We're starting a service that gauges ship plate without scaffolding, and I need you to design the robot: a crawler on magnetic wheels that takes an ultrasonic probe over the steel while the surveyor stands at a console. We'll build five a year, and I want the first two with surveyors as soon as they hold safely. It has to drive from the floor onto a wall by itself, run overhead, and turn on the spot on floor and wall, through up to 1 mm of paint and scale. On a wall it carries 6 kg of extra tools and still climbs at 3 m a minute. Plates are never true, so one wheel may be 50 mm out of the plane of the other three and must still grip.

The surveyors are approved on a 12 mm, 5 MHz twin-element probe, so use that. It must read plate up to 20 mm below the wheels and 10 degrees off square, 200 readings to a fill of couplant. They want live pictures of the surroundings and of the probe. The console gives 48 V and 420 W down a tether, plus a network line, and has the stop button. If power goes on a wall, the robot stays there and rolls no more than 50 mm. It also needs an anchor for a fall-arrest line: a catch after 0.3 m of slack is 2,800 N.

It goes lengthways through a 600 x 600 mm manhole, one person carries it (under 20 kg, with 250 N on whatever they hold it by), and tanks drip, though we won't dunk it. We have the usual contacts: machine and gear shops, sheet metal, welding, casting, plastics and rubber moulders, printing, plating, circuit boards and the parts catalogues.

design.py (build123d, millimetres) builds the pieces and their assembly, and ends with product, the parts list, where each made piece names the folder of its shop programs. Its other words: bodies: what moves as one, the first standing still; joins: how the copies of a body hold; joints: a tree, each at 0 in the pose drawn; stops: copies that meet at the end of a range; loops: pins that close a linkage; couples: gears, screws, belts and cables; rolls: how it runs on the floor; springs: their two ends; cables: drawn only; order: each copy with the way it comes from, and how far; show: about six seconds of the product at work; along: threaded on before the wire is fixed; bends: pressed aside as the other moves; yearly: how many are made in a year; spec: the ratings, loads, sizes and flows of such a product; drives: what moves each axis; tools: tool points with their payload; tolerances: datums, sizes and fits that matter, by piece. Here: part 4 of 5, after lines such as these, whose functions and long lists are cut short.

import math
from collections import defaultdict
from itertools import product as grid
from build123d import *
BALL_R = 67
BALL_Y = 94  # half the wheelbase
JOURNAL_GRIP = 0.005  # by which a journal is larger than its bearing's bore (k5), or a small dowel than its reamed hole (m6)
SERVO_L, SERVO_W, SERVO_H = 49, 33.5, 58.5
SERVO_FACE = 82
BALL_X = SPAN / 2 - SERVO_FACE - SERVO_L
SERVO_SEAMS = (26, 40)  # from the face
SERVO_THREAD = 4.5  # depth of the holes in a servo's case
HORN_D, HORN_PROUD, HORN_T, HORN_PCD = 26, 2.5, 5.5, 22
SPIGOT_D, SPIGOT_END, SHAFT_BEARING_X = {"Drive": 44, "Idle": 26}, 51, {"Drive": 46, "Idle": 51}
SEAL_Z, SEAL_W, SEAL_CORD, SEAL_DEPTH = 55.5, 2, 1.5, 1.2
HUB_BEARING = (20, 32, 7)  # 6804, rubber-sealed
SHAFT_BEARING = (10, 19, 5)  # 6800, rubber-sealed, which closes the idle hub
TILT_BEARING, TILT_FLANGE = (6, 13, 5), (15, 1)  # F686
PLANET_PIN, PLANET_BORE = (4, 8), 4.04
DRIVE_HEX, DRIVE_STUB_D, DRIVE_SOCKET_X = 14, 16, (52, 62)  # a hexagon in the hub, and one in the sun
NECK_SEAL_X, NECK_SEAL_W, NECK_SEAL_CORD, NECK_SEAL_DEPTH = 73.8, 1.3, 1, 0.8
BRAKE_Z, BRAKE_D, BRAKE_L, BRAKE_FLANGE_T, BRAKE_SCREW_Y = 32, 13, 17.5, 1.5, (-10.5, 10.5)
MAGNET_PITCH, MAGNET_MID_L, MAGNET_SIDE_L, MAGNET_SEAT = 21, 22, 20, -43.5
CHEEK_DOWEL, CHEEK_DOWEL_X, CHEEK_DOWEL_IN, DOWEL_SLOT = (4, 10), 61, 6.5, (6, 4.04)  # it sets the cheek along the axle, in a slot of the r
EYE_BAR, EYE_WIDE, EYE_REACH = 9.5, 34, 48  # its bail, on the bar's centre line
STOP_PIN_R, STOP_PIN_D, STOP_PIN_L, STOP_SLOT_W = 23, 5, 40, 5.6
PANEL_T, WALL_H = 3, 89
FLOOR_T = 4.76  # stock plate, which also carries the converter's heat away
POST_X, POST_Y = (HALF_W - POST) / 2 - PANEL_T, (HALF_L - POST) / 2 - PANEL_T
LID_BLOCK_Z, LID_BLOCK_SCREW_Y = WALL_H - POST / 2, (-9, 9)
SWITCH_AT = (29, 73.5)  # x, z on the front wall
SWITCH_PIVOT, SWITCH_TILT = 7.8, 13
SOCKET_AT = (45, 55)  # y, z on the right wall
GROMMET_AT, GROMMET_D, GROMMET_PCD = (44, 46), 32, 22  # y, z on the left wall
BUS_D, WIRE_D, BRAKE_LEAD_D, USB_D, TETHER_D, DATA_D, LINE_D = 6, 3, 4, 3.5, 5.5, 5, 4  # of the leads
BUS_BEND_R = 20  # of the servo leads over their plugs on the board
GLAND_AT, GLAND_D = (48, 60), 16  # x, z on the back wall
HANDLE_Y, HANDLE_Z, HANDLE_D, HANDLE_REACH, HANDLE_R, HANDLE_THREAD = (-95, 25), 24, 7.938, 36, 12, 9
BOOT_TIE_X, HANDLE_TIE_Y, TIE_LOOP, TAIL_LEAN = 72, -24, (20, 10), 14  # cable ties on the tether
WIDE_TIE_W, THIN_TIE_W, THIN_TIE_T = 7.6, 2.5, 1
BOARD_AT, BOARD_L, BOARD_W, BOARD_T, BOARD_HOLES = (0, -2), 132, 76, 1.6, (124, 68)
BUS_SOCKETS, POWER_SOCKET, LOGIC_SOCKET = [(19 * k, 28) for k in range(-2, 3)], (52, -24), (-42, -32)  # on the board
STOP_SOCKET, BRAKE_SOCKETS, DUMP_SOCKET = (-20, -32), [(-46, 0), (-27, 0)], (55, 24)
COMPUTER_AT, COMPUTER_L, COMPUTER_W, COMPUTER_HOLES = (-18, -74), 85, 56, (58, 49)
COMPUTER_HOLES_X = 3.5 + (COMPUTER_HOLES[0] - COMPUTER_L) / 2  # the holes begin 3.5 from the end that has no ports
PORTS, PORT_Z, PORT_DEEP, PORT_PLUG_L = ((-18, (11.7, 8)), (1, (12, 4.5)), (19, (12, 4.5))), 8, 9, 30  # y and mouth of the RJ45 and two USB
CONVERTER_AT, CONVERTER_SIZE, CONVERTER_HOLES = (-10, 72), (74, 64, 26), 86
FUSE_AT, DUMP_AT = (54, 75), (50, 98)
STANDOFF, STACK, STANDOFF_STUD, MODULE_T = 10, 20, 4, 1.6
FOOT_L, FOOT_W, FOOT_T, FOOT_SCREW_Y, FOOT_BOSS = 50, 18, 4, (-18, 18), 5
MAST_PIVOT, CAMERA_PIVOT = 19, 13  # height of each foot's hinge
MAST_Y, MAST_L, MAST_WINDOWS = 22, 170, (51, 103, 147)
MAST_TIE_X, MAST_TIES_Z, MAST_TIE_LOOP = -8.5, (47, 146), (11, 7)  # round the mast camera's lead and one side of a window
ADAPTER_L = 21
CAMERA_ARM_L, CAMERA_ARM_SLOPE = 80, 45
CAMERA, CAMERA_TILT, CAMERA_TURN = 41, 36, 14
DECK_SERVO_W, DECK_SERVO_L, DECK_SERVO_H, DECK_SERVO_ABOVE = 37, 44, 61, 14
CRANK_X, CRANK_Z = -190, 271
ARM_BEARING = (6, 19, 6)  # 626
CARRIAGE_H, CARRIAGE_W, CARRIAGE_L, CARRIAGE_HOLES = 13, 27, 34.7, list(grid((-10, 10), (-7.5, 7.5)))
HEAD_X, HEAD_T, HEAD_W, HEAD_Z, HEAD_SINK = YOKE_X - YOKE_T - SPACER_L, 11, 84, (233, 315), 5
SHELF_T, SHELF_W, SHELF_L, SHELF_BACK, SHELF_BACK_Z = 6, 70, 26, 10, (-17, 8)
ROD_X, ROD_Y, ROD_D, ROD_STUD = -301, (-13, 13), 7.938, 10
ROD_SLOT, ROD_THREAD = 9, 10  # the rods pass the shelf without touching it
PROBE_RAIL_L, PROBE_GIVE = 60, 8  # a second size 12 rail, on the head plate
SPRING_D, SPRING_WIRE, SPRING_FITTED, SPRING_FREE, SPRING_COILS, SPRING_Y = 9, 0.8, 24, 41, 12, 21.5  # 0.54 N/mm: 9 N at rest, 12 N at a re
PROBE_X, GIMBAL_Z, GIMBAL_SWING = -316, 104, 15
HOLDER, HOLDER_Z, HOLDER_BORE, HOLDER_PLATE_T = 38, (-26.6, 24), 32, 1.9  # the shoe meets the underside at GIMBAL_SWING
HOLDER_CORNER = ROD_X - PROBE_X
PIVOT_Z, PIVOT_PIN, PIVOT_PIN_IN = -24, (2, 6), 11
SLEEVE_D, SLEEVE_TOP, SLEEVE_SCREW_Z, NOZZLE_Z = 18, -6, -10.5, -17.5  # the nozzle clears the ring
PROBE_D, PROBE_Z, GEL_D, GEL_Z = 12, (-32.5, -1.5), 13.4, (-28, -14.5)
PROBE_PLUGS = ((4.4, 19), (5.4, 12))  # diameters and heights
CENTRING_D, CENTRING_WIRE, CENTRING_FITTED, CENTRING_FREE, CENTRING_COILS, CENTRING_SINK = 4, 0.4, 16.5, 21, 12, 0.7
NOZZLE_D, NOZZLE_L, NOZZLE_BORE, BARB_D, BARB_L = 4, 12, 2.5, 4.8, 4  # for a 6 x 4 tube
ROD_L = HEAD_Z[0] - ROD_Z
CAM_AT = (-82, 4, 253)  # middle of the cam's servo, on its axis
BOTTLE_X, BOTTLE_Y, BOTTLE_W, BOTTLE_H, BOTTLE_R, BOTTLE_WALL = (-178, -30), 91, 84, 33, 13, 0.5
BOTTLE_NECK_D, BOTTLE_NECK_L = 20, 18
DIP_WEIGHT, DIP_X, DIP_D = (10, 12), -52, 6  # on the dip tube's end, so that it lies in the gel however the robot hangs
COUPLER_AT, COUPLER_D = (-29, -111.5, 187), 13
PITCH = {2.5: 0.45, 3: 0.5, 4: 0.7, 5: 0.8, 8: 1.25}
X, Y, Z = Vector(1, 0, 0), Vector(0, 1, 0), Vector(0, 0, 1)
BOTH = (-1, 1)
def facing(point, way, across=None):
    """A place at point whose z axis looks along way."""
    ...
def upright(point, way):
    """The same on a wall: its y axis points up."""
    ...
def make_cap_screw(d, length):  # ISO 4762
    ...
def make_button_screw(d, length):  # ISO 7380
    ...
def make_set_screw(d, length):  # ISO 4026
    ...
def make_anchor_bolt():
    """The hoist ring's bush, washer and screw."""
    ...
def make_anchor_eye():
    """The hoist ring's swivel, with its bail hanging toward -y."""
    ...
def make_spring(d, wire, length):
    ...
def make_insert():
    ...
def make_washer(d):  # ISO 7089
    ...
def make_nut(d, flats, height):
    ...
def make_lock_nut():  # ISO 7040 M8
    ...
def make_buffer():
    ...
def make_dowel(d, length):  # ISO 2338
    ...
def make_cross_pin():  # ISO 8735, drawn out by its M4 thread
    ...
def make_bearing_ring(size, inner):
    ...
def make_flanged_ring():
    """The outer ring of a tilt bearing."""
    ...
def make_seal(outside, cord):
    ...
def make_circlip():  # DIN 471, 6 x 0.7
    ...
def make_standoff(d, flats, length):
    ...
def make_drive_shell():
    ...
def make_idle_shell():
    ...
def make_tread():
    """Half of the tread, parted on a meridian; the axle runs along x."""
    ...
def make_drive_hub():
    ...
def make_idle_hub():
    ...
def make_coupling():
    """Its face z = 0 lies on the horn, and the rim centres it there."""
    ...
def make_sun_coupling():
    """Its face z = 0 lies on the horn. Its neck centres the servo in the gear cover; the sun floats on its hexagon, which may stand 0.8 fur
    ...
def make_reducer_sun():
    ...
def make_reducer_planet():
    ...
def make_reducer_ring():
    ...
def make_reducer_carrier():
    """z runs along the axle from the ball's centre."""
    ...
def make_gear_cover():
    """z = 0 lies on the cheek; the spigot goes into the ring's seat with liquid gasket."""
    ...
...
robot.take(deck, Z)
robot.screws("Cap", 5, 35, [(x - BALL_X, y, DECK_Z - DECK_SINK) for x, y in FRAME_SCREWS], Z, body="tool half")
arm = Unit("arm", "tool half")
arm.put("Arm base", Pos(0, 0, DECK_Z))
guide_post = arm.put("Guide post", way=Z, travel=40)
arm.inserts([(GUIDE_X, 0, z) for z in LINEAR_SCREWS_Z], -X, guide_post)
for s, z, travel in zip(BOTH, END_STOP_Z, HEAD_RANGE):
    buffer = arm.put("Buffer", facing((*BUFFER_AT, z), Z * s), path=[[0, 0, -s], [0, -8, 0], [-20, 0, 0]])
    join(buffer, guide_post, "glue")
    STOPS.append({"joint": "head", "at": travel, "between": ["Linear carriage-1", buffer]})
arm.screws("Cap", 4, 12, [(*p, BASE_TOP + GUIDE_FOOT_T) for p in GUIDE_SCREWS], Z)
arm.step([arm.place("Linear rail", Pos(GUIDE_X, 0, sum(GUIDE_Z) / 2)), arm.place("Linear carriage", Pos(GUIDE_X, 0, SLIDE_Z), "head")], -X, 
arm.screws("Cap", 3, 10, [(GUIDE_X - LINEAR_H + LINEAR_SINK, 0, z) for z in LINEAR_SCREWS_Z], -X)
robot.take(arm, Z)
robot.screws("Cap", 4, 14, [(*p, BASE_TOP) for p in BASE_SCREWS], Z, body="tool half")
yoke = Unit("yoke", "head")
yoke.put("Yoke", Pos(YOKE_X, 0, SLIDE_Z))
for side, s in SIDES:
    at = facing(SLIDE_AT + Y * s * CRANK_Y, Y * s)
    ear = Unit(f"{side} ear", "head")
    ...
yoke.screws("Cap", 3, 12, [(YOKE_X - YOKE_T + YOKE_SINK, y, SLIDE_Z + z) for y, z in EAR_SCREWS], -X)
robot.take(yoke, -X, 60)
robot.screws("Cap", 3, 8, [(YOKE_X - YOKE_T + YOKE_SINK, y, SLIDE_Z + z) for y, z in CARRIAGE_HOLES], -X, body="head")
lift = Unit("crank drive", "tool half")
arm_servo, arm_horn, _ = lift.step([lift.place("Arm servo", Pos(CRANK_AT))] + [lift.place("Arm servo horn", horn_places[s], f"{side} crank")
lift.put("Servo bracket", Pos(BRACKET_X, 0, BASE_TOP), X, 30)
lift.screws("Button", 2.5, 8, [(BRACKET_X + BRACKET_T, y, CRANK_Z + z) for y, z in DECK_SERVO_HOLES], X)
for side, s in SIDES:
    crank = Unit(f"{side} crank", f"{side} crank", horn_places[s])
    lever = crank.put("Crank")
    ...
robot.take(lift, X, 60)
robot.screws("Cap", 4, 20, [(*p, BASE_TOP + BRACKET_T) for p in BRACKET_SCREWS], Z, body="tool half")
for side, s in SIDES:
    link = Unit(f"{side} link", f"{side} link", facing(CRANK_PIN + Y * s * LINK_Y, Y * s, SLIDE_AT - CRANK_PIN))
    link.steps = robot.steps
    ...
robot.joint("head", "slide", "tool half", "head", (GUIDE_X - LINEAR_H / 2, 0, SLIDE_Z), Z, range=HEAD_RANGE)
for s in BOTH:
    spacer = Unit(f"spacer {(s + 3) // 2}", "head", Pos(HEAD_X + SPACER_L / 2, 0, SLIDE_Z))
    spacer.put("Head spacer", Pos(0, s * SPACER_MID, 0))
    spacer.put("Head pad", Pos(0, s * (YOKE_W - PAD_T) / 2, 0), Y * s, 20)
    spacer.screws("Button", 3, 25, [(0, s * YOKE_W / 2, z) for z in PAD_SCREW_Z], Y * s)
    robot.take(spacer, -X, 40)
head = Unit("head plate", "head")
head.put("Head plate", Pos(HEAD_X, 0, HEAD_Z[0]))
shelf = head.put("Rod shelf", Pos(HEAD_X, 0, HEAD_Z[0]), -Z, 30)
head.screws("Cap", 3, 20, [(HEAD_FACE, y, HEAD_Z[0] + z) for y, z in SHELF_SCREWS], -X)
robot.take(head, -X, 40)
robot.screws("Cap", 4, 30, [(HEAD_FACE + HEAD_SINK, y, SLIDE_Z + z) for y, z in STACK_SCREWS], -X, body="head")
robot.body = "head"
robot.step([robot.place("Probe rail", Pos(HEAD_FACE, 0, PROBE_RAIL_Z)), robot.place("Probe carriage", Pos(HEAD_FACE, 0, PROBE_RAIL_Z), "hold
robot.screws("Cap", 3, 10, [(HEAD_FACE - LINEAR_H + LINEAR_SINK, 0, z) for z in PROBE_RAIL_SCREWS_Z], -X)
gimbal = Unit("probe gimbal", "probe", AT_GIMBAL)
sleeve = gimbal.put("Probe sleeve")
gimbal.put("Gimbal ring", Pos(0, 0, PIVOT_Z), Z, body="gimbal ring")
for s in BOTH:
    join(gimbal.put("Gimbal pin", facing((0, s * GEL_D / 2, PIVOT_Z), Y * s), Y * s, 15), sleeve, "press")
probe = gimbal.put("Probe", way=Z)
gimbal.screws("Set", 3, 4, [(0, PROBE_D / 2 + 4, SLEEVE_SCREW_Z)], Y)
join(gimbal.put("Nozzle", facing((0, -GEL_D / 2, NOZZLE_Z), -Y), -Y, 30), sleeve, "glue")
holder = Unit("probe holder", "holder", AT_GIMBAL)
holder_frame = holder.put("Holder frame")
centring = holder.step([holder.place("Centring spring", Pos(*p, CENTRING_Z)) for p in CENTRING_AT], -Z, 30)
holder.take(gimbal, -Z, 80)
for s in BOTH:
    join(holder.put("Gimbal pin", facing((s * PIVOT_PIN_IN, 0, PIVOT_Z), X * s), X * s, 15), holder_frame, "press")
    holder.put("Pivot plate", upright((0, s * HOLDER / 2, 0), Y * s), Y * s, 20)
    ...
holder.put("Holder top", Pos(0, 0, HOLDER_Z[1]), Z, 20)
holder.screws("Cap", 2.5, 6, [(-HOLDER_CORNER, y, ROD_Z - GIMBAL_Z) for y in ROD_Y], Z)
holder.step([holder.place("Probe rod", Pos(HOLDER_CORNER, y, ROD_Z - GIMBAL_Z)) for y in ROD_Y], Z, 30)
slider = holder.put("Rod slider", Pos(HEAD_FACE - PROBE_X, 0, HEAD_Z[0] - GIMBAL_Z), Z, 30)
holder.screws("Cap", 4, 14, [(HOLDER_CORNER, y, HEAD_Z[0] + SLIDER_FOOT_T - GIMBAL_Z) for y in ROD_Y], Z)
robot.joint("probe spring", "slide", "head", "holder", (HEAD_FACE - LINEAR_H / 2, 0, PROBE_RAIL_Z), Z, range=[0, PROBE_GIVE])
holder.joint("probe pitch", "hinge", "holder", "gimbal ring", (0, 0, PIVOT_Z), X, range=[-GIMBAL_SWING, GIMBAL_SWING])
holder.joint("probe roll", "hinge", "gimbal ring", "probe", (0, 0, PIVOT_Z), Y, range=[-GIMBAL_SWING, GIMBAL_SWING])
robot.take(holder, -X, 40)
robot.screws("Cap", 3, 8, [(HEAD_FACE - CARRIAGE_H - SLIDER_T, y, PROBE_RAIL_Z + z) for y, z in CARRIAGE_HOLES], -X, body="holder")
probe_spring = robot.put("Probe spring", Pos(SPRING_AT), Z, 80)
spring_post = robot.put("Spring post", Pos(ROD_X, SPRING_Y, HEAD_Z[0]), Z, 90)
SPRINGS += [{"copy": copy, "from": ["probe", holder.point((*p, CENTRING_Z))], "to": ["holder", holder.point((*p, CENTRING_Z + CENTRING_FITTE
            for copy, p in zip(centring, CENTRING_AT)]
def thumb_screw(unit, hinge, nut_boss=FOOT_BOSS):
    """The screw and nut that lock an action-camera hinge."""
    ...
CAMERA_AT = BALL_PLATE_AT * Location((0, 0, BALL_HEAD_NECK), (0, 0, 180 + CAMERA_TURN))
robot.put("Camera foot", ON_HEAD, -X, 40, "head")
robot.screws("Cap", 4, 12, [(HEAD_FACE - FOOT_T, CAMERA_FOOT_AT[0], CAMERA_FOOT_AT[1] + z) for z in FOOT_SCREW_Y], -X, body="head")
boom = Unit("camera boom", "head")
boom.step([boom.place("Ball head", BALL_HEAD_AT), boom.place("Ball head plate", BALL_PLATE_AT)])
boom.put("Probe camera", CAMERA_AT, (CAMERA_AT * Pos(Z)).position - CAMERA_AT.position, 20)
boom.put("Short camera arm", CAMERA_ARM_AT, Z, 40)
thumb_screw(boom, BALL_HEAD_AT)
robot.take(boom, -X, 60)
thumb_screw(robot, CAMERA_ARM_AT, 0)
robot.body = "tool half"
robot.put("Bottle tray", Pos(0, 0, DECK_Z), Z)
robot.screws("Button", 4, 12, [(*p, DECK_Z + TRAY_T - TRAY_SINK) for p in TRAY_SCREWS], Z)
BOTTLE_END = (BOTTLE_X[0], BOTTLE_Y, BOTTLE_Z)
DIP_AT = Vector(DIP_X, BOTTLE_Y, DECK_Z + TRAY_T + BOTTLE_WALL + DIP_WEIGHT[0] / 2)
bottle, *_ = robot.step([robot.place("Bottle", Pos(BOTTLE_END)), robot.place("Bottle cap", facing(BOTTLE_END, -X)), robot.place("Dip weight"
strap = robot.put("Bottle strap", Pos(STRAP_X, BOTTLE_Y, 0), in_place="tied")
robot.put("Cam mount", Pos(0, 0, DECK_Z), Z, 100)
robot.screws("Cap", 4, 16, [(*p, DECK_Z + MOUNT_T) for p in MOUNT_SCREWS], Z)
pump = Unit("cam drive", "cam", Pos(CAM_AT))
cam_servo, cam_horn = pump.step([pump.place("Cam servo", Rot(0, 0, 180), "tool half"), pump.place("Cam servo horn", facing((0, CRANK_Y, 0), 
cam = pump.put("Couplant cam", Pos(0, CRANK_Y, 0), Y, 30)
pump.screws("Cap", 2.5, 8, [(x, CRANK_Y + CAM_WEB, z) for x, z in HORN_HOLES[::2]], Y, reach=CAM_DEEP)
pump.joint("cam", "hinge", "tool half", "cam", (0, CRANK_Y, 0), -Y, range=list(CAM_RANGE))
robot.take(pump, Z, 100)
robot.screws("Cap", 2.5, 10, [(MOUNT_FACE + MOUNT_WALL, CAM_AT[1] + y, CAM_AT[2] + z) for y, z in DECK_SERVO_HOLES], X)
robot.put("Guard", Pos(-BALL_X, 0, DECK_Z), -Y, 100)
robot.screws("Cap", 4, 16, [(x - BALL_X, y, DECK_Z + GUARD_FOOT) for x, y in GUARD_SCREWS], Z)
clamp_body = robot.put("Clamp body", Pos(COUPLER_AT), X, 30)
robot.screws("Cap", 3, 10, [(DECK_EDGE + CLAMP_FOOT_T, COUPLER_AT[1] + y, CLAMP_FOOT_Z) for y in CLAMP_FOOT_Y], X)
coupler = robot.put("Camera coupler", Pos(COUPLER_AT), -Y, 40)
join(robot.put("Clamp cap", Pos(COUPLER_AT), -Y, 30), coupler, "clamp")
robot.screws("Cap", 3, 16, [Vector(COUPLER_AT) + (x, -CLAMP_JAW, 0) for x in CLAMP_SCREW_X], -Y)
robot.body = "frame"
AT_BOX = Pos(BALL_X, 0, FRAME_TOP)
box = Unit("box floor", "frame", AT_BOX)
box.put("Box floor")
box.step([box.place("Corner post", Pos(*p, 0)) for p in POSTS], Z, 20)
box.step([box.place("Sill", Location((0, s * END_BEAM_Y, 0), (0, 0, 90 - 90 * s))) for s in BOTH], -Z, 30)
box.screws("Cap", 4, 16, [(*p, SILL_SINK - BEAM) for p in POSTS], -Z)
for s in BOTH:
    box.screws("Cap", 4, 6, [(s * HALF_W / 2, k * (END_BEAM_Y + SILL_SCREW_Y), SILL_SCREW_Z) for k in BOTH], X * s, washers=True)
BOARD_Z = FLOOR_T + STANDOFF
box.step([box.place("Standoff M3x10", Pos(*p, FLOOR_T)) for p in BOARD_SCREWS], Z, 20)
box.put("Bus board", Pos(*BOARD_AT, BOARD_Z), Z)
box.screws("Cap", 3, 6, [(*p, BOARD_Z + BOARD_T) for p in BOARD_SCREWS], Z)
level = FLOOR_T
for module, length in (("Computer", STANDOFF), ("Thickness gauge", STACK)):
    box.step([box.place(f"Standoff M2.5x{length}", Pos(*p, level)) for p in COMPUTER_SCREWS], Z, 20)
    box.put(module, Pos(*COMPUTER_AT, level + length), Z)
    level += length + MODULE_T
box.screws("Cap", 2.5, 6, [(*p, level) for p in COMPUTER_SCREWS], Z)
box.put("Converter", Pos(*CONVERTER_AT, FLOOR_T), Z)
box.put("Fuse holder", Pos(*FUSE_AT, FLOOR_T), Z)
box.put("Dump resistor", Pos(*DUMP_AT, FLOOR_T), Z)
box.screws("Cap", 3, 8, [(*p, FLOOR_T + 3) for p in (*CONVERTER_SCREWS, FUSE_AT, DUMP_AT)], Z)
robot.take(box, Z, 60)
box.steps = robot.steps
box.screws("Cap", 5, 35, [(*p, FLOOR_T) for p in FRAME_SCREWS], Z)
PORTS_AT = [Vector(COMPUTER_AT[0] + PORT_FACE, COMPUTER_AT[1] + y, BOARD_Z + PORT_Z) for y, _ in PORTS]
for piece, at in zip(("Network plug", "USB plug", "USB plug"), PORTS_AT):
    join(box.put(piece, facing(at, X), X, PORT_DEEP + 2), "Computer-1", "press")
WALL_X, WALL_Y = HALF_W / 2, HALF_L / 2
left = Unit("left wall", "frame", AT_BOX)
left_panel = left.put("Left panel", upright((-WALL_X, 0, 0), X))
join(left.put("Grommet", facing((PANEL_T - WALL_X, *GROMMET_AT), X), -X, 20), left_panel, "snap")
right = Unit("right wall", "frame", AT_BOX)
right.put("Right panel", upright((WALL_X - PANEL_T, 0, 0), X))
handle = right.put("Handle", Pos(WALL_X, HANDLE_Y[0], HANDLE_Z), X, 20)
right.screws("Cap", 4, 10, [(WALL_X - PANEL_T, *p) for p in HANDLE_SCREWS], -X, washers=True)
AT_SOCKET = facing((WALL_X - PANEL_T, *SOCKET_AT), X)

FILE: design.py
right.put("Tether socket", AT_SOCKET, -X, 30)
right.put("Socket nut", AT_SOCKET * Pos(0, 0, PANEL_T), X, 20)
for wall, s, y in ((left, -1, MAST_Y), (right, 1, 0)):
    wall.put("Lid block", Pos(s * POST_X, y, LID_BLOCK_Z), X * -s, 20)
    wall.screws("Cap", 4, 10, [(s * WALL_X, y + dy, LID_BLOCK_Z) for dy in LID_BLOCK_SCREW_Y], X * s, washers=True)
    box.take(wall, Z, 100)
    box.screws("Cap", 4, 10, [(s * WALL_X, *p) for p in SIDE_SCREWS], X * s, washers=True)

front = Unit("front wall", "frame", AT_BOX)
front.put("Front panel", upright((0, PANEL_T - WALL_Y, 0), -Y))
AT_SWITCH = facing((SWITCH_AT[0], PANEL_T - WALL_Y, SWITCH_AT[1]), -Y, -Z)
LEVER_WAY = Vector(0, -1, math.tan(math.radians(SWITCH_TILT))) * 25
switch = front.step([front.place("Switch", AT_SWITCH), front.place("Switch lever", AT_SWITCH, "switch lever")], path=[[0, 12.5, 0], listed(-LEVER_WAY)])
for piece, z in (("Switch washer", PANEL_T), ("Switch nut", PANEL_T + 1)):
    front.put(piece, AT_SWITCH * Pos(0, 0, z), path=[[0, z - 12.5, 0], listed(LEVER_WAY)])
front.joint("switch", "hinge", "frame", "switch lever", (AT_SWITCH * Pos(0, 0, SWITCH_PIVOT)).position, X, range=[0, 2 * SWITCH_TILT], holds_by=switch)
back = Unit("back wall", "frame", AT_BOX)
back.put("Back panel", upright((0, WALL_Y, 0), -Y))
AT_GLAND = facing((GLAND_AT[0], WALL_Y, GLAND_AT[1]), Y)
back.put("Gland", AT_GLAND, Y, 20)
back.put("Gland nut", AT_GLAND * Pos(0, 0, -PANEL_T - 4), -Y, 20)
for wall, s in ((front, -1), (back, 1)):
    box.take(wall, Y * s, 50)
    box.screws("Cap", 4, 10, [(x, s * WALL_Y, z) for x, z in FRONT_SCREWS], Y * s, washers=True)

lid = box.put("Lid", Pos(0, 0, WALL_H), Z)
box.screws("Cap", 4, 10, [(*p, LID_TOP) for p in LID_SCREWS], Z, washers=True)
join(box.put("Seam tape", in_place="wound"), lid, "glue")
box.put("Mast foot", Pos(-POST_X, MAST_Y, LID_TOP), Z)
box.screws("Cap", 4, 16, [(*p, LID_TOP + FOOT_T) for p in MAST_SCREWS], Z, washers=True)
MAST_AT = Pos(-POST_X, MAST_Y, LID_TOP + MAST_PIVOT)
ADAPTER_AT = MAST_AT * Location((0, 0, MAST_L), (90, 0, 0))
MAST_CAMERA_AT = ADAPTER_AT * Pos(0, 0, ADAPTER_L)
mast = Unit("mast", "frame", AT_BOX)
mast.put("Mast camera", MAST_CAMERA_AT)
mast.put("Tripod adapter", ADAPTER_AT, Y, 20)
mast_arm = mast.put("Long camera arm", MAST_AT, -Z, 40)
thumb_screw(mast, ADAPTER_AT)
box.take(mast, Z, 40)
thumb_screw(box, MAST_AT)
for z in MAST_TIES_Z:
    join(box.put("Mast tie", MAST_AT * Pos(MAST_TIE_X, 0, z), in_place="tied"), mast_arm, "tie")
_, boot = box.step([box.place("Tether plug", AT_SOCKET * Rot(0, 0, PLUG_TURN)), box.place("Plug boot", AT_SOCKET)], X, 30)
join(box.put("Boot tie", facing((WALL_X + BOOT_TIE_X, *SOCKET_AT), X, (0, 0.4, 1)), in_place="tied"), boot, "tie")
TIE_AT = Vector(WALL_X + HANDLE_REACH + (TIE_LOOP[0] - HANDLE_D) / 2, HANDLE_TIE_Y, HANDLE_Z)
join(box.put("Handle tie", facing(TIE_AT, Y, -X), in_place="tied"), handle, "tie")

# ======== Cables and couplant tubes ========
# The points lay each route. Where a lead crosses a joint it hangs free in a loop or arch; the tubes are pushed over the spout and the barb.
CABLES = []
BLACK, GREY, RED, BLUE = "black rubber", "grey plastic", "red plastic", "blue plastic"


def cable(d, finish, *legs):
    """Each leg is a body and the points on it; the cable leaves each point toward its neighbours."""
    stations = [(body, Vector(p)) for body, *points in legs for p in points]
    ways = [(b[1] - a[1]).normalized() for a, b in zip(stations, stations[1:])]
    ways = [ways[0], *[(a + b).normalized() for a, b in zip(ways, ways[1:])], ways[-1]]
    CABLES.append({"d": d, "finish": finish, "through": [[body, listed(p), listed(way)] for (body, p), way in zip(stations, ways)]})


def in_box(x, y, z):
    return (AT_BOX * Pos(x, y, z)).position


def from_socket(at, shift=0, rise=22):
    """Straight up from a plug on the bus board."""
    return [in_box(BOARD_AT[0] + at[0] + shift, BOARD_AT[1] + at[1], BOARD_Z + BOARD_T + z) for z in (9, rise)]


def bow_from_socket(at, heading=25):
    """A quarter circle from a plug on the bus board toward the grommet."""
    plug, way = from_socket(at)[0], (-X).rotate(Axis.Z, -heading)
    return [plug + (way * (1 - math.cos(a)) + Z * math.sin(a)) * BUS_BEND_R for a in map(math.radians, range(0, 91, 15))]


def through_grommet(k):
    """One of the grommet's holes, from inside to outside."""
    y, z = GROMMET_HOLES[k][0]
    return [in_box(x - WALL_X, GROMMET_AT[0] + y, GROMMET_AT[1] + z) for x in (14, 7, -6)]


def into_servo(half, end, side, z):
    """The two sockets of a drive servo face the middle of the robot."""
    x, y = half * (BALL_X + side * (SERVO_FACE + SERVO_SEAMS[1] - 6)), end * (BALL_Y - SERVO_W / 2)
    return [(x, y - end * reach, BALL_R + z) for reach in (12, 0)]


def into_brake(half, end):
    """Under the side plate and up past the coupling to the solenoid."""
    x = half * (BALL_X - SERVO_FACE + 2.8)
    return [(x, end * (BALL_Y - y), BALL_R + z) for y, z in ((34, 8), (21, 8), (14, 12), (11, 19), (5, BRAKE_Z - 4))]


def along(start, way, *distances):
    return [Vector(start) + Vector(way).normalized() * d for d in distances]


BUS_IN, BUS_OUT = 36, 20
PLUGS = {"wheel": ((-10, 10, 180), (-1, -0.3, -0.1)), "magnet": ((27, 8, 176), (-0.25, -0.3, -1))}
# Service loops for the rocker's swing, each as its points on the frame and those on the tool half; they hang free between the halves.
BUS_LOOP = [(-38, 13, 174), (-45, 21, 164), (-48, 23, 150), (-49, 15, 135)], [(-39, -14, 121), (-29, -30, 106), (-17, -49, 104)]  # left wheels: back from the plug, then over the cross tube
BRAKE_LOOP = [(21, 52, 160), (24, 37, 111), (8, 24, 91)], [(-30, 25, 91)]  # left brakes: down behind the cross tube, then along it
DECK_LOOP = [(-6, 21, 206), (2, -7, 195), (-1, -9, 173), (-7, -11, 161)], [(-33, -12, 160), (-36, -26, 184), (-39, -30, 191), (-45, -31, 196)]  # 0 V: behind the coil
DATA_LOOP = [[Vector(p) + (-4, 1, 7) for p in leg] for leg in DECK_LOOP]  # the data pair hangs beside it
RED_LOOP = [(-4, 8, 220), (-24, -2, 212), (-31, -5, 199), (-22, -8, 194), (-13, -11, 208), (-16, -14, 223), (-28, -16, 218)], [(-40, -18, 199)]  # 12 V
for at, way in PLUGS.values():
    mated = robot.put("Bus plug", facing(at, way), Z, 120)
    join(robot.put("Plug wrap", facing(at, way), in_place="wound"), mated, "glue")
cable(BUS_D, BLACK, ("frame", *bow_from_socket(BUS_SOCKETS[0], heading=15), *through_grommet(0), (33, 22, 216), (38, -15, 214), (42, -46, 200), (38, -52, 165),
                     (27, -48, 130), (17, -50, 108), *into_servo(1, -1, -1, BUS_IN)))
cable(BUS_D, BLACK, ("frame", *bow_from_socket(BUS_SOCKETS[3]), (120, 37, 222), (84, 38, 213), *through_grommet(1), (36, 38, 200), (37, 39, 150), (52, 39, 128), (80, 38, 127),
                     (131, 38, 129), (200, 38, 127), (226, 30, 127), (232, -4, 126), (232, -36, 122), (242, -52, 110),
                     *into_servo(1, -1, 1, BUS_IN)))
cable(BUS_D, BLACK, ("frame", *bow_from_socket(BUS_SOCKETS[1]), (84, 41, 220), (72, 45, 213), *through_grommet(2), (26, 45, 205), (18, 26, 190), *along(*PLUGS["wheel"], -24, -14, 12, 15),
                     *BUS_LOOP[0]),
      ("tool half", *BUS_LOOP[1], *into_servo(-1, -1, -1, BUS_IN)))
cable(BUS_D, BLACK, ("frame", *bow_from_socket(BUS_SOCKETS[4]), (97, 51, 217), *through_grommet(3), (24, 46, 215), (28, 20, 210), *along(*PLUGS["magnet"], -24, -14, 12, 20),
                     (8, -8, 142), (-14, -4, 146)),
      ("tool half", (-30, 18, 140), (-48, 37, 128), (-80, 38, 127), (-131, 38, 129), (-200, 38, 127), (-228, 32, 127), (-240, -10, 124), (-246, -48, 110),
      *into_servo(-1, -1, 1, BUS_IN)))
for k, (half, body) in enumerate(((1, "frame"), (-1, "tool half"))):  # each half's six-core lead forks into four cores to each brake, for its coil and its switch
    fork = (half * 48, 44, BALL_R + 14)
    run = BRAKE_LOOP if body == "tool half" else ([(36, 56, 160)], [(42, 48, 115)])
    cable(BRAKE_LEAD_D, BLACK, ("frame", *from_socket(BRAKE_SOCKETS[k], rise=26), (84 + 8 * k, 30 + 8 * k, 236), (74, 52 - 2 * k, 226 + 4 * k), *through_grommet(4 + k),
                                (33 - 8 * k, 58, 212), *run[0]), (body, *run[1], fork))
    cable(WIRE_D, BLACK, (body, fork, *into_brake(half, 1)))
    cable(WIRE_D, BLACK, (body, fork, (half * 50, 0, BALL_R + 4), *into_brake(half, -1)))
for (half, body), side in grid(((1, "frame"), (-1, "tool half")), BOTH):  # each front servo passes the bus on to the rear one
    near, far = into_servo(half, -1, side, BUS_OUT), into_servo(half, 1, side, BUS_OUT)
    cable(BUS_D, BLACK, (body, *reversed(near), (near[0][0], 0, BALL_R + BUS_OUT - 8), *far))

CAM_PORT_X = CAM_AT[0] - DECK_SERVO_W / 2
for k, (finish, d, loop) in enumerate(((RED, WIRE_D, RED_LOOP), (BLUE, WIRE_D, DECK_LOOP), (BLACK, WIRE_D, DATA_LOOP))):  # 12 V, 0 V and the data pair of the deck servos
    step = 4 * k
    cable(d, finish, ("frame", *from_socket(BUS_SOCKETS[2], step - 4, 28), (108, 36 + step, 229), *through_grommet(8 - k), (20, 24 + 3 * step, 225 - step), *loop[0]),
          ("tool half", *loop[1], (-56, -28, 198 + step), (-100, -28, 198 + step), (-119, -20, 209 + step), (CAM_PORT_X - 10, -6, 213 + step),
          (CAM_PORT_X, -6, 213 + step)))
    cable(d, BLACK, ("tool half", (CAM_PORT_X, 13, 213 + step), (CAM_PORT_X - 12, 13, 213 + step), (-128, 22, 202 + step), (-150, 23, 206 + step), (-168, 40, 230 + step),
                     (CRANK_X + 5, 35, 234 + step), (CRANK_X + 4, DECK_SERVO_L / 2, 234 + step)))  # in front of the cam until past its sweep

COMPUTER_PORTS = [in_box(*at) + X * PORT_PLUG_L for at in PORTS_AT]
MAST_CAMERA_BACK = (AT_BOX * MAST_CAMERA_AT * Pos(0, CAMERA / 2, CAMERA / 2)).position
cable(USB_D, BLACK, ("frame", MAST_CAMERA_BACK, MAST_CAMERA_BACK + (0, 0, 10), (48, -19, 510), (29, -19, 515), (14, -17, 508), (14, -2, 488), (34, 14, 456), (49, 21, 440), (50.2, 22, 430), (50.2, 22, 420), (50.2, 22, 350), (50.2, 22, 326),
                   (45, 31, 290), (36, 50, 264), (17, 54, 248), (-6, 56, 232), (8, 52, 221),
                   (28, 44, 222), *reversed(through_grommet(10)), (100, 20, 240), (160, -25, 238), (192, -60, 232), (203, -72, 212),
                   *along(COMPUTER_PORTS[1], X, 5, 0)))
COIL_AT, COIL_SEMI, COIL_TURNS, COIL_STEP = Vector(-17, -72, 232), (22, 32), 4, 4.2
coil = [COIL_AT + (-COIL_SEMI[0] * math.cos(a), COIL_STEP * a / math.tau, COIL_SEMI[1] * math.sin(a)) for a in (k * math.tau / 8 for k in range(1, 8 * COIL_TURNS - 1))]
cable(USB_D, BLACK, ("head", *[(CAMERA_AT * Pos(CAMERA / 2 + reach, 0, 8)).position for reach in (0, 10)], (-380, -74, 170), (-376, -62, 198), (-362, -56, 226), (-339, -54, 250),
                   (-312, -54, 261), (-293, -53, 248)),
      ("tool half", (-283, -52, 178), (-273, -52, 163), (-252, -56, 171), (-228, -64, 192), (-202, -70, 204), (-170, -72, 198), (-130, -74, 190), (-95, -76, 198), (-62, -76, 207),
      (-43, -75, 222), *coil, (-30, -66, 216), (-42, -90, 236),
      (-34, -108, 244), *along(COUPLER_AT, Z, 47, 39)))
for angle in (45, 225):
    robot.put("Coil tie", facing(COIL_AT + (COIL_SEMI[0] * math.cos(math.radians(angle)), COIL_STEP * COIL_TURNS / 2, COIL_SEMI[1] * math.sin(math.radians(angle))),
                                 (-COIL_SEMI[0], 0, COIL_SEMI[1]), Y), body="tool half", in_place="tied")
LEAD_TIES = [((15, -58, 122), (1, 0.1, 0.7)), ((41, -60, 190), (0.1, 0.1, 1))]
for at, way in LEAD_TIES:
    robot.put("Lead tie", facing(at, way, Z.cross(Vector(way)) * -1), in_place="tied")
cable(USB_D, BLACK, ("tool half", *along(COUPLER_AT, Z, -48, -56), (-24, -98, 121), (-12, -72, 119)),
      ("frame", *along(*LEAD_TIES[0], -5, 0, 5), (29, -56, 139), (38, -60, 168), *along(*LEAD_TIES[1], -5, 0, 5), (44, -50, 210),
        (40, -16, 222), (29, 28, 224),
        *reversed(through_grommet(9)), (96, 8, 232), (160, -18, 230), (192, -44, 228), (203, -54, 212),
      *along(COMPUTER_PORTS[2], X, 5, 0)))
PROBE_SPLIT, SPLIT_WAY = Vector(PROBE_X, 4, GIMBAL_Z + 60), (0, 4, 18)
cable(4.5, BLACK, ("frame", *along(in_box(COMPUTER_AT[0] + 36, COMPUTER_AT[1], level + 9), Z, 0, 12), (170, -45, 252), (178, 40, 248),
                   *along(in_box(GLAND_AT[0], WALL_Y, GLAND_AT[1]), Y, -26, -11, 15), (184.5, 149, 239.5), (194, 155, 248), (204, 155, 266), (192, 154, 289),
                   (133, 154, 305), (82, 150, 307), (51, 140, 301), (-14, 128, 282)), ("tool half", (-94, 114, 281), (-134, 107, 265), (-175, 98, 252), (-217, 78, 241)),
                   ("head", (-270, 56, 222), (-306, 30, 205)),
      ("holder", *along(PROBE_SPLIT, SPLIT_WAY, 22, 16, 0)))
robot.put("Lead sleeve", facing(*along(PROBE_SPLIT, SPLIT_WAY, 1), SPLIT_WAY), body="holder", in_place="wound")
for s in BOTH:  # transmit and receive
    cable(2.8, BLACK, ("holder", PROBE_SPLIT + (s * 0.8, 0, 0), PROBE_SPLIT + (s * 1.5, -1, -10)), ("probe", *along((PROBE_X + 3 * s, 0, GIMBAL_Z + PROBE_Z[1]), Z, PROBE_PLUGS[0][1] + 6, PROBE_PLUGS[0][1])))

UNION_AT, UNION_WAY = (-396.5, -62, 153), (5, 0, -34)
robot.put("Tube union", facing(UNION_AT, UNION_WAY), -Y, 40, "head")
cable(8, "#3c5fe0 plastic", ("tool half", *along(BOTTLE_END, -X, BOTTLE_NECK_L + 3, BOTTLE_NECK_L + 24), (-262, 78, 220), (-299, 54, 238)),
      ("head", (-339, -15, 267), (-363, -40, 260), (-386, -57, 235), (-398, -62, 199),
      *along(UNION_AT, UNION_WAY, -26, 0)))
cable(6, "#1c3550 plastic", ("head", *along(UNION_AT, UNION_WAY, 0, 20), (-377, -62, 111)), ("holder", (-346, -59, 92), (-322, -44, 85)),
      ("probe", *along((PROBE_X, -GEL_D / 2 - NOZZLE_L, GIMBAL_Z + NOZZLE_Z), -Y, 9, -8)))

cable(DIP_D, "white plastic", ("tool half", *along(BOTTLE_END, -X, BOTTLE_NECK_L - 1, -6), (-140, BOTTLE_Y, DIP_AT.Z), *along(DIP_AT, X, -20, DIP_WEIGHT[1])))

BOOT_END = in_box(WALL_X - PANEL_T + PLUG_L + BOOT_L, *SOCKET_AT)
IN_TIE = [in_box(WALL_X + HANDLE_REACH + x, HANDLE_TIE_Y, HANDLE_Z) for x in (7, 12.8)]
cable(TETHER_D, BLACK, ("frame", *along(BOOT_END + Z * BOOT_WAYS[0][0], X, -BOOT_L, BOOT_RIBS_L + 1, BOOT_RIBS_L + 6), (317, 43, 226), (324, 30, 208), (310, 15, 197), (276, 2, 198), *along(IN_TIE[1], Y, 6, -6), (272, -47, 195),
                   (293, -56, 182), (328, -62, 158), (404, -66, 99), (474, -68, 47),
                   (535, -72, 6), (580, -108, 3)))
TRAIL_AT, TRAIL_WAY = Vector(276, -72, 166), (1, 0, -0.8)  # the data lead and the fall-arrest line are tied together here
robot.put("Tether tie", facing(TRAIL_AT, TRAIL_WAY, -Y), in_place="tied")

cable(DATA_D, GREY, ("frame", *along(BOOT_END + Z * BOOT_WAYS[1][0], X, -BOOT_L, 4), (306, 37, 218), (296, 20, 206), (270, 4, 205), *along(IN_TIE[0], Y, 8, -6), (256, -52, 191), (260, -69, 180),
                     *along(TRAIL_AT - Y * (LINE_D / 2 + 0.3), TRAIL_WAY, -6, 0, 6), (330, -78, 127), (417, -77, 75), (487, -76, 33), (531, -79, 5), (574, -113, 3)))
cable(LINE_D, GREY, ("frame", *along(EYE_AT - Z * (EYE_REACH - (EYE_BAR + LINE_D) / 2), X, -5, 8), (239, -8, 124), (241, -16, 158), (247, -36, 177), (258, -60, 177),
                     *along(TRAIL_AT + Y * (DATA_D / 2 + 0.3), TRAIL_WAY, -6, 0, 6), (328, -72, 124), (415, -72, 69), (485, -72, 28), (527, -76, 3), (570, -116, 2)))  # the fall-arrest line

# The wiring inside the box
CUPS = [(AT_BOX * AT_SOCKET * Pos(*p, -13.5)).position for p in POLES]
TERMINALS = [(AT_BOX * AT_SWITCH * Pos(x, y, -28)).position for x, y in grid((-9.5, 0), (-5.25, 5.25))]
FUSE_TOP = [in_box(FUSE_AT[0], FUSE_AT[1] + y, FLOOR_T + 22) for y in (-24, -12)]
LUGS = [in_box(CONVERTER_AT[0] + CONVERTER_SIZE[0] / 2, CONVERTER_AT[1] + y, FLOOR_T + z) for y, z in ((26, 15), (18, 15), (-20, 15), (-28, 15), (0, 17))]
cable(2.8, RED, ("frame", *along(CUPS[0], -X, 0, 5), *along(FUSE_TOP[0], Z, 12, 0)))
cable(2.8, RED, ("frame", *along(FUSE_TOP[1], Z, 0, 30), (190, 40, 252), (186, -40, 258), (168, -70, 252), *along(TERMINALS[2], Y, 12, 0)))
cable(2.8, BLACK, ("frame", *along(CUPS[1], -X, 0, 8), (176, 20, 256), (158, -50, 259), *along(TERMINALS[3], Y, 14, 0)))
for k, finish in enumerate((RED, BLACK)):
    cable(2.8, finish, ("frame", *along(TERMINALS[k], Y, 0, 12), (152 - 8 * k, -50, 244), (150 - 6 * k, 40, 244), (168, 84 - 8 * k, 226), (174, 96 - 8 * k, 204),
                        *along(LUGS[k], X, 8, 0)))
    cable(4.4, finish, ("frame", *along(LUGS[2 + k], X, 0, 8), (176 - 3 * k, 40 - 4 * k, 216), (180 + 6 * k, 4, 226), *reversed(from_socket(POWER_SOCKET, 7.2 * k - 3.6))))
HEADER_TOP = in_box(COMPUTER_AT[0] + COMPUTER_HOLES_X, COMPUTER_AT[1] + COMPUTER_HOLES[1] / 2, BOARD_Z + 10)
cable(3.5, BLACK, ("frame", *along(LUGS[4], X, 0, 7), (170, 58, 214), (150, 30, 236), (124, -20, 224), *along(HEADER_TOP + (16, 0, 0), (0, 0.6, 1), 9, 0)))
cable(3, GREY, ("frame", *from_socket(LOGIC_SOCKET, rise=14), *along(HEADER_TOP + (-16, 0, 0), (0, 0.6, 1), 8, 0)))
cable(3, GREY, ("frame", *along(in_box(COMPUTER_AT[0] - COMPUTER_L / 2, COMPUTER_AT[1], BOARD_Z + 3), -X, 0, 6), (60, -74, 202),
                *along(in_box(COMPUTER_AT[0] - COMPUTER_L / 2, COMPUTER_AT[1], level + 1), -X, 6, 0)))
for k, cup in enumerate(CUPS[2:4]):  # the stop loop, out and back
    cable(1.6, GREY, ("frame", *along(cup, -X, 0, 8), (160, 16 + 3 * k, 234), (122, -20 + 3 * k, 228), *reversed(from_socket(STOP_SOCKET, 2.5 * k - 1.25))))
NETWORK_SPLIT = (AT_BOX * AT_SOCKET * Pos(0, -4, -26)).position
for cup in CUPS[4:]:  # the transmit and the receive pair
    cable(1, GREY, ("frame", *along(cup, -X, 0, 3), NETWORK_SPLIT))
cable(4, GREY, ("frame", *along(NETWORK_SPLIT, -X, 0, 4), (168, 22, 240), (180, -40, 244), (192, -84, 234), (200, -92, 212), *along(COMPUTER_PORTS[0], X, 3, 0)))
for k, (x, y) in enumerate(DUMP_LEGS):
    cable(1.6, RED, ("frame", *along(in_box(DUMP_AT[0] + x, DUMP_AT[1] + y, FLOOR_T + DUMP_T), Z, 0, 28), (190 + 3 * k, 56, 220), *reversed(from_socket(DUMP_SOCKET, 2.5 * k - 1.25))))


def placed(name, piece):
    return [at * piece for at in PLACES[name]]


if __name__ == "__main__":
    assembly = Compound(children=[
        *placed("Magnet shaft", make_magnet_shaft()),  # Magnet shaft
        *placed("Cradle", make_cradle()),  # Cradle
        *placed("Tilt pin", make_tilt_pin()),  # Tilt pin
        *placed("Bearing F686 inner ring", make_bearing_ring(TILT_BEARING, True)),  # Bearing F686 inner ring
        *placed("Bearing F686 outer ring", make_flanged_ring()),  # Bearing F686 outer ring
        *placed("Circlip", make_circlip()),  # Circlip
        *placed("Back iron", make_back_iron()),  # Back iron
        *placed("Middle magnet", make_magnet(0, MAGNET_MID_L)),  # Middle magnet
        *placed("Side magnet", make_magnet(MAGNET_PITCH, MAGNET_SIDE_L)),  # Side magnet
        *placed("Drive hub", make_drive_hub()),  # Drive hub
        *placed("Hub seal", make_seal(SPIGOT_D["Idle"], SEAL_CORD)),  # Hub seal
        *placed("Drive hub seal", make_seal(SPIGOT_D["Drive"], SEAL_CORD)),  # Drive hub seal
        *placed("Drive shell", make_drive_shell()),  # Drive shell
        *placed("Idle hub", make_idle_hub()),  # Idle hub
        *placed("Idle shell", make_idle_shell()),  # Idle shell
        *placed("Tread", make_tread()),  # Tread
        *placed("Cheek", make_cheek()),  # Cheek
        *placed("Drive cheek", make_drive_cheek()),  # Drive cheek
        *placed("Reducer ring", make_reducer_ring()),  # Reducer ring
        *placed("Reducer carrier", make_reducer_carrier()),  # Reducer carrier
        *placed("Reducer sun", make_reducer_sun()),  # Reducer sun
        *placed("Reducer planet", make_reducer_planet()),  # Reducer planet
        *placed("Planet pin", make_dowel(*PLANET_PIN)),  # Planet pin
        *placed("Gear cover", make_gear_cover()),  # Gear cover
        *placed("Neck seal", make_seal(DRIVE_STUB_D, NECK_SEAL_CORD)),  # Neck seal
        *placed("Cheek dowel", make_dowel(*CHEEK_DOWEL)),  # Cheek dowel
        *placed("Brake solenoid", make_brake_solenoid()),  # Brake solenoid
        *placed("Brake pin", make_brake_pin()),  # Brake pin
        *placed("Sun coupling", make_sun_coupling()),  # Sun coupling
        *placed("Drive servo", make_drive_servo()),  # Drive servo
        *placed("Drive servo horn", make_drive_horn()),  # Drive servo horn
        *placed("Horn coupling", make_coupling()),  # Horn coupling
        *placed("Mirrored side plate", make_mirrored_side_plate()),  # Mirrored side plate
        *placed("Side plate", make_side_plate()),  # Side plate
        *placed("Top plate", make_top_plate()),  # Top plate
        *placed("Rail", make_rail()),  # Rail
        *placed("Rail stay", make_rail_stay()),  # Rail stay
        *placed("Hanger", make_hanger()),  # Hanger
        *placed("Rocker bush", make_rocker_bush()),  # Rocker bush
        *placed("Stop pin", make_dowel(STOP_PIN_D, STOP_PIN_L)),  # Stop pin
        *placed("Side beam", make_side_beam()),  # Side beam
        *placed("Saddle", make_saddle()),  # Saddle
        *placed("End beam", make_end_beam()),  # End beam
        *placed("Rocker collar", make_rocker_collar()),  # Rocker collar
        *placed("Cross tube", make_cross_tube()),  # Cross tube
        *placed("Saddle cap", make_saddle_cap()),  # Saddle cap
        *placed("Pinned saddle", make_saddle(True)),  # Pinned saddle
        *placed("Pinned saddle cap", make_saddle_cap(True)),  # Pinned saddle cap
        *placed("Cross pin", make_cross_pin()),  # Cross pin
        *placed("Anchor bolt", make_anchor_bolt()),  # Anchor bolt
        *placed("Anchor eye", make_anchor_eye()),  # Anchor eye
        *placed("Washer M8", make_washer(8)),  # Washer M8
        *placed("Lock nut M8", make_lock_nut()),  # Lock nut M8
        *placed("Tube plug", make_tube_plug()),  # Tube plug
        *placed("Deck", make_deck()),  # Deck
        *placed("Arm base", make_arm_base()),  # Arm base
        *placed("Guide post", make_guide_post()),  # Guide post
        *placed("Insert M3", make_insert()),  # Insert M3
        *placed("Buffer", make_buffer()),  # Buffer
        *placed("Linear rail", make_linear_rail(GUIDE_L)),  # Linear rail
        *placed("Linear carriage", make_carriage()),  # Linear carriage
        *placed("Yoke", make_yoke()),  # Yoke
        *placed("Ear", make_ear()),  # Ear
        *placed("Pivot pin", make_pivot_pin()),  # Pivot pin
        *placed("Arm servo", make_deck_servo(True)),  # Arm servo
        *placed("Arm servo horn", make_horn()),  # Arm servo horn
        *placed("Servo bracket", make_servo_bracket()),  # Servo bracket
        *placed("Crank", make_crank()),  # Crank
        *placed("Crank ring", make_crank_ring()),  # Crank ring
        *placed("Link", make_link()),  # Link
        *placed("Head spacer", make_head_spacer()),  # Head spacer
        *placed("Head pad", make_head_pad()),  # Head pad
        *placed("Head plate", make_head_plate()),  # Head plate
        *placed("Rod shelf", make_rod_shelf()),  # Rod shelf
        *placed("Camera foot", make_camera_foot(CAMERA_PIVOT, 0)),  # Camera foot
        *placed("Ball head", make_ball_head()),  # Ball head
        *placed("Ball head plate", make_ball_head_plate()),  # Ball head plate
        *placed("Probe camera", make_probe_camera()),  # Probe camera
        *placed("Short camera arm", make_camera_arm(CAMERA_ARM_L, (CAMERA_ARM_L / 2,))),  # Short camera arm
        *placed("Nut M5", make_nut(5, 8, 4.7)),  # Nut M5
        *placed("Probe sleeve", make_probe_sleeve()),  # Probe sleeve
        *placed("Probe", make_probe()),  # Probe
        *placed("Gimbal ring", make_gimbal_ring()),  # Gimbal ring
        *placed("Gimbal pin", make_dowel(PIVOT_PIN[0] + JOURNAL_GRIP, PIVOT_PIN[1])),  # Gimbal pin
        *placed("Holder frame", make_holder_frame()),  # Holder frame
        *placed("Pivot plate", make_pivot_plate()),  # Pivot plate
        *placed("Centring spring", make_spring(CENTRING_D, CENTRING_WIRE, CENTRING_FITTED)),  # Centring spring
        *placed("Window plate", make_window_plate()),  # Window plate
        *placed("Nozzle", make_nozzle()),  # Nozzle
        *placed("Holder top", make_holder_top()),  # Holder top
        *placed("Probe rod", make_probe_rod()),  # Probe rod
        *placed("Probe rail", make_linear_rail(PROBE_RAIL_L)),  # Probe rail
        *placed("Probe carriage", make_carriage()),  # Probe carriage
        *placed("Spring post", make_spring_post()),  # Spring post
        *placed("Probe spring", make_spring(SPRING_D, SPRING_WIRE, SPRING_FITTED)),  # Probe spring
        *placed("Rod slider", make_rod_slider()),  # Rod slider
        *placed("Bottle tray", make_bottle_tray()),  # Bottle tray
        *placed("Bottle", make_bottle()),  # Bottle
        *placed("Bottle cap", make_bottle_cap()),  # Bottle cap
        *placed("Dip weight", make_dip_weight()),  # Dip weight
        *placed("Bottle strap", make_bottle_strap()),  # Bottle strap
        *placed("Cam mount", make_cam_mount()),  # Cam mount
        *placed("Cam servo", make_deck_servo(False)),  # Cam servo
        *placed("Cam servo horn", make_horn()),  # Cam servo horn
        *placed("Couplant cam", make_couplant_cam()),  # Couplant cam
        *placed("Guard", make_guard()),  # Guard
        *placed("Clamp body", make_clamp_body()),  # Clamp body
        *placed("Camera coupler", make_coupler()),  # Camera coupler
        *placed("Clamp cap", make_clamp_cap()),  # Clamp cap
        *placed("Box floor", make_box_floor()),  # Box floor
        *placed("Corner post", make_corner_post()),  # Corner post
        *placed("Sill", make_sill()),  # Sill
        *placed("Standoff M3x10", make_standoff(3, 5.5, STANDOFF)),  # Standoff M3x10
        *placed("Bus board", make_bus_board()),  # Bus board
        *placed("Standoff M2.5x10", make_standoff(2.5, 5, STANDOFF)),  # Standoff M2.5x10
        *placed("Computer", make_computer()),  # Computer
        *placed("Standoff M2.5x20", make_standoff(2.5, 5, STACK)),  # Standoff M2.5x20
        *placed("Thickness gauge", make_gauge()),  # Thickness gauge
        *placed("Converter", make_converter()),  # Converter
        *placed("Fuse holder", make_fuse_holder()),  # Fuse holder
        *placed("Dump resistor", make_dump_resistor()),  # Dump resistor
        *placed("Network plug", make_port_plug(PORTS[0][1])),  # Network plug
        *placed("USB plug", make_port_plug(PORTS[1][1])),  # USB plug
        *placed("Left panel", make_left_panel()),  # Left panel
        *placed("Grommet", make_grommet()),  # Grommet
        *placed("Right panel", make_right_panel()),  # Right panel
        *placed("Handle", make_handle()),  # Handle
        *placed("Tether socket", make_tether_socket()),  # Tether socket
        *placed("Socket nut", make_nut(20, 24, 2.8)),  # Socket nut
        *placed("Lid block", make_lid_block()),  # Lid block
        *placed("Front panel", make_front_panel()),  # Front panel
        *placed("Switch", make_switch()),  # Switch
        *placed("Switch lever", make_switch_lever()),  # Switch lever
        *placed("Switch washer", make_switch_washer()),  # Switch washer
        *placed("Switch nut", make_nut(12, 14, 2.5)),  # Switch nut
        *placed("Back panel", make_back_panel()),  # Back panel
        *placed("Gland", make_gland()),  # Gland
        *placed("Gland nut", make_nut(GLAND_D, 22, 4)),  # Gland nut
        *placed("Lid", make_lid()),  # Lid
        *placed("Seam tape", make_seam_tape()),  # Seam tape
        *placed("Mast foot", make_camera_foot(MAST_PIVOT, FOOT_BOSS)),  # Mast foot
        *placed("Mast camera", make_probe_camera()),  # Mast camera
        *placed("Tripod adapter", make_tripod_adapter()),  # Tripod adapter
        *placed("Long camera arm", make_camera_arm(MAST_L, MAST_WINDOWS)),  # Long camera arm

        *placed("Mast tie", make_cable_tie(MAST_TIE_LOOP, 0)),  # Mast tie
        *placed("Tether plug", make_tether_plug()),  # Tether plug
        *placed("Plug boot", make_plug_boot()),  # Plug boot
        *placed("Boot tie", make_cable_tie((BOOT_D, BOOT_D), 30, WIDE_TIE_W)),  # Boot tie
        *placed("Handle tie", make_cable_tie(TIE_LOOP, 0, WIDE_TIE_W)),  # Handle tie
        *placed("Coil tie", make_cable_tie((COIL_STEP * COIL_TURNS + 1, USB_D + 1), 0)),  # Coil tie
        *placed("Lead tie", make_cable_tie((USB_D + 0.2, USB_D + 0.2), 9, THIN_TIE_W)),  # Lead tie
        *placed("Tether tie", make_cable_tie((DATA_D + LINE_D + 1, DATA_D + 0.2), 0, THIN_TIE_W)),  # Tether tie
        *placed("Lead sleeve", make_lead_sleeve()),  # Lead sleeve
        *placed("Bus plug", make_bus_plug()),  # Bus plug
        *placed("Plug wrap", make_plug_wrap()),  # Plug wrap
        *placed("Tube union", make_tube_union()),  # Tube union
        *placed("Bearing 626 inner ring", make_bearing_ring(ARM_BEARING, True)),  # Bearing 626 inner ring
        *placed("Bearing 626 outer ring", make_bearing_ring(ARM_BEARING, False)),  # Bearing 626 outer ring
        *placed("Bearing 6800 inner ring", make_bearing_ring(SHAFT_BEARING, True)),  # Bearing 6800 inner ring
        *placed("Bearing 6800 outer ring", make_bearing_ring(SHAFT_BEARING, False)),  # Bearing 6800 outer ring
        *placed("Bearing 6804 inner ring", make_bearing_ring(HUB_BEARING, True)),  # Bearing 6804 inner ring
        *placed("Bearing 6804 outer ring", make_bearing_ring(HUB_BEARING, False)),  # Bearing 6804 outer ring
        *placed("Button screw M2.5x5", make_button_screw(2.5, 5)),  # Button screw M2.5x5
        *placed("Button screw M2.5x8", make_button_screw(2.5, 8)),  # Button screw M2.5x8
        *placed("Button screw M3x6", make_button_screw(3, 6)),  # Button screw M3x6
        *placed("Button screw M3x25", make_button_screw(3, 25)),  # Button screw M3x25
        *placed("Button screw M4x12", make_button_screw(4, 12)),  # Button screw M4x12
        *placed("Cap screw M2.5x6", make_cap_screw(2.5, 6)),  # Cap screw M2.5x6
        *placed("Cap screw M2.5x8", make_cap_screw(2.5, 8)),  # Cap screw M2.5x8
        *placed("Cap screw M2.5x10", make_cap_screw(2.5, 10)),  # Cap screw M2.5x10
        *placed("Cap screw M3x6", make_cap_screw(3, 6)),  # Cap screw M3x6
        *placed("Cap screw M3x8", make_cap_screw(3, 8)),  # Cap screw M3x8
        *placed("Cap screw M3x10", make_cap_screw(3, 10)),  # Cap screw M3x10
        *placed("Cap screw M3x12", make_cap_screw(3, 12)),  # Cap screw M3x12
        *placed("Cap screw M3x16", make_cap_screw(3, 16)),  # Cap screw M3x16
        *placed("Cap screw M3x20", make_cap_screw(3, 20)),  # Cap screw M3x20
        *placed("Cap screw M4x6", make_cap_screw(4, 6)),  # Cap screw M4x6
        *placed("Cap screw M4x10", make_cap_screw(4, 10)),  # Cap screw M4x10
        *placed("Cap screw M4x12", make_cap_screw(4, 12)),  # Cap screw M4x12
        *placed("Cap screw M4x14", make_cap_screw(4, 14)),  # Cap screw M4x14
        *placed("Cap screw M4x16", make_cap_screw(4, 16)),  # Cap screw M4x16
        *placed("Cap screw M4x20", make_cap_screw(4, 20)),  # Cap screw M4x20
        *placed("Cap screw M4x25", make_cap_screw(4, 25)),  # Cap screw M4x25
        *placed("Cap screw M4x30", make_cap_screw(4, 30)),  # Cap screw M4x30
        *placed("Cap screw M5x10", make_cap_screw(5, 10)),  # Cap screw M5x10
        *placed("Cap screw M5x20", make_cap_screw(5, 20)),  # Cap screw M5x20
        *placed("Cap screw M5x25", make_cap_screw(5, 25)),  # Cap screw M5x25
        *placed("Cap screw M5x30", make_cap_screw(5, 30)),  # Cap screw M5x30
        *placed("Cap screw M5x35", make_cap_screw(5, 35)),  # Cap screw M5x35
        *placed("Set screw M3x4", make_set_screw(3, 4)),  # Set screw M3x4
        *placed("Washer M3", make_washer(3)),  # Washer M3
        *placed("Washer M4", make_washer(4)),  # Washer M4
        *placed("Washer M5", make_washer(5)),  # Washer M5
    ])


# ======== The product ========
def thread(male, d, pitch, start, way, length):
    return {"male": male, "d": d, "pitch": pitch, "from": listed(start), "to": listed(Vector(start) + Vector(way) * length)}


def bought(name, material, finish, grams, *threads, **more):
    return {"bought": name, "material": material, "finish": finish, "grams": grams, **({"threads": list(threads)} if threads else {}), **more}


MADE = {
    ("aluminium 6061-T6", "aluminium"): ("Drive shell", "Idle shell", "Cradle", "Cheek", "Drive cheek", "Gear cover", "Rail", "Rail stay", "Hanger", "Saddle", "Saddle cap",
                                         "Pinned saddle", "Pinned saddle cap", "Rocker collar", "Corner post", "Lid block", "Arm base", "Servo bracket", "Crank", "Link",
                                         "Yoke", "Head spacer", "Head plate", "Rod shelf", "Holder frame", "Gimbal ring"),
    ("aluminium 6061-T6", "polished aluminium"): ("Cross tube",),
    ("case-hardening steel 16MnCr5", "steel"): ("Reducer sun", "Reducer planet"),
    ("alloy steel 42CrMo4", "blackened steel"): ("Reducer ring", "Reducer carrier"),
    ("aluminium 6061-T6", "black anodised"): ("Sill", "Probe rod", "Rod slider"),
    ("aluminium 6061-T6", "#26242a anodised"): ("Right panel",),
    ("aluminium 6063-T6", "#26242a anodised"): ("Side beam", "End beam"),
    ("aluminium 5052-H32", "aluminium"): ("Box floor",),
    ("stainless steel 303", "stainless steel"): ("Drive hub", "Idle hub", "Horn coupling", "Sun coupling", "Magnet shaft", "Tilt pin", "Pivot pin", "Spring post"),
    ("stainless steel 304", "stainless steel"): ("Side plate", "Mirrored side plate", "Top plate", "Handle", "Holder top", "Pivot plate", "Window plate",
        "Probe spring", "Centring spring"),
    ("mild steel S235", "zinc steel"): ("Back iron",),
    ("brass C360", "brass"): ("Probe sleeve", "Nozzle"),
    ("acetal (POM)", "black plastic"): ("Rocker bush",),
    ("phenolic laminate", "#26242a plastic"): ("Deck", "Front panel", "Back panel", "Left panel", "Lid"),
    ("resin", "#d2b98a plastic"): ("Guard", "Guide post", "Ear", "Crank ring", "Head pad", "Cam mount", "Bottle tray"),
    ("acrylic", "#cfc3ac plastic"): ("Clamp body", "Clamp cap"),
    ("resin", "#e6b066 plastic"): ("Couplant cam",),
    ("rubber NBR", "#1d2a3e rubber"): ("Tread",),
    ("FR4", "green"): ("Bus board",),
}
PIECES = {name: {"folder": name.lower().replace(" ", "_"), "material": material, "finish": finish} for (material, finish), names in MADE.items() for name in names}
PIECES["Probe rod"]["threads"] = [thread(True, 4, PITCH[4], (0, 0, -1.3), -Z, ROD_STUD - 1.3), thread(False, 4, PITCH[4], (0, 0, ROD_L), -Z, ROD_THREAD)]
PIECES["Spring post"]["threads"] = [thread(True, 4, PITCH[4], (0, 0, -1.3), -Z, SHELF_T - 1.3)]
PIECES["Rod shelf"]["threads"] = [thread(False, 4, PITCH[4], (ROD_X - HEAD_X, SPRING_Y, 0), -Z, SHELF_T)]
PIECES["Holder frame"]["threads"] = [thread(False, 4, PITCH[4], (HOLDER_CORNER, y, HOLDER_Z[1]), -Z, 9.5) for y in ROD_Y]
PIECES.update({name: {"bought": norm, **({} if "Bearing" in name else {"finish": "stainless steel"})} for name, norm in STANDARD.items()})

DRIVE_SERVO = "sealed smart servo 12 V 4.4 A, gearbox 272:1, 4 N m rated, 9.5 N m stall, 12-bit absolute encoder, RS-485"
DECK_SERVO = "smart servo 12 V 4.4 A, gearbox 225:1, 3 N m rated, 10 N m stall, 12-bit absolute encoder, RS-485"
FLANGED_BEARING = "flanged ball bearing F686-2RS, 6 x 13 x 5"
RAIL_UNIT, PROBE_RAIL_UNIT = [f"profile rail and carriage miniature 12, standard, {length} long, 2.84 kN" for length in (GUIDE_L, PROBE_RAIL_L)]
HOIST_RING = "swivel hoist ring M8 with long bolt, 400 kg in any direction, base 19"
BRAKE = "locking solenoid 12 V 2.4 W, 13 x 17.5, spring-applied 4 mm pin, stroke 3, 800 N across the pin, with position switch"
TOGGLE = "sealed two-pole on-off panel toggle switch with M12 bush, IP67, 10 A 60 V DC"
CUBE_CAMERA = "USB cube camera 5 V 0.5 A, 1080p from 5 lux, IP67, with ring of white LEDs 50 lm"
BALL_HEAD = "action-camera ball head with locking knob and 1/4-20 stud"
BOTTLE = "soft squeeze bottle 350 ml with spout cap, air inlet valve and weighted dip tube"
SOCKET = "round metal panel socket M20, 8 poles and screen, 10 A 250 V, IP67, with nut"
PLUG = "round metal cable plug M20, 8 poles and screen, 10 A 250 V, IP67, with two-hole boot"
GLAND = "split nylon cable gland M16 x 1.5 for a made-up 4.5 mm lead, IP54"
TIE, WIDE_TIE, THIN_TIE = "cable tie 4.8 x 200, nylon, 220 N", "cable tie 7.6 x 200, nylon, 530 N", "cable tie 2.5 x 100, nylon, 80 N"
horn_threads = [thread(False, 2.5, PITCH[2.5], (*p, 0), -Z, HORN_T) for p in HORN_HOLES]
carriage_threads = [thread(False, 3, PITCH[3], (-CARRIAGE_H, *p), X, 3.5) for p in CARRIAGE_HOLES]
case_threads = lambda places: [thread(False, 2.5, PITCH[2.5], point, -way, SERVO_THREAD) for point, way in places]
o_ring = lambda outside, cord: {"bought": f"ORING {outside - 2 * cord:g}x{cord:g}"}
tripod_stud = lambda z: thread(True, TRIPOD_D, 1.27, (0, 0, z), Z, TRIPOD_STUD)
tripod_socket = thread(False, TRIPOD_D, 1.27, (0, 0, 0), Z, TRIPOD_STUD + 1.5)
PIECES.update({
    "Drive servo": bought(DRIVE_SERVO, "aluminium", "#6c6864 paint", 178, *case_threads(DRIVE_SERVO_HOLES)),
    "Drive servo horn": bought(DRIVE_SERVO, "aluminium", "aluminium", 7, *horn_threads),
    "Arm servo": bought(DECK_SERVO + ", with idler", "pa6", "black plastic", 140, *case_threads(deck_servo_threads())),
    "Arm servo horn": bought(DECK_SERVO + ", with idler", "aluminium", "aluminium", 7, *horn_threads),
    "Cam servo": bought(DECK_SERVO, "pa6", "black plastic", 140, *case_threads(deck_servo_threads())),
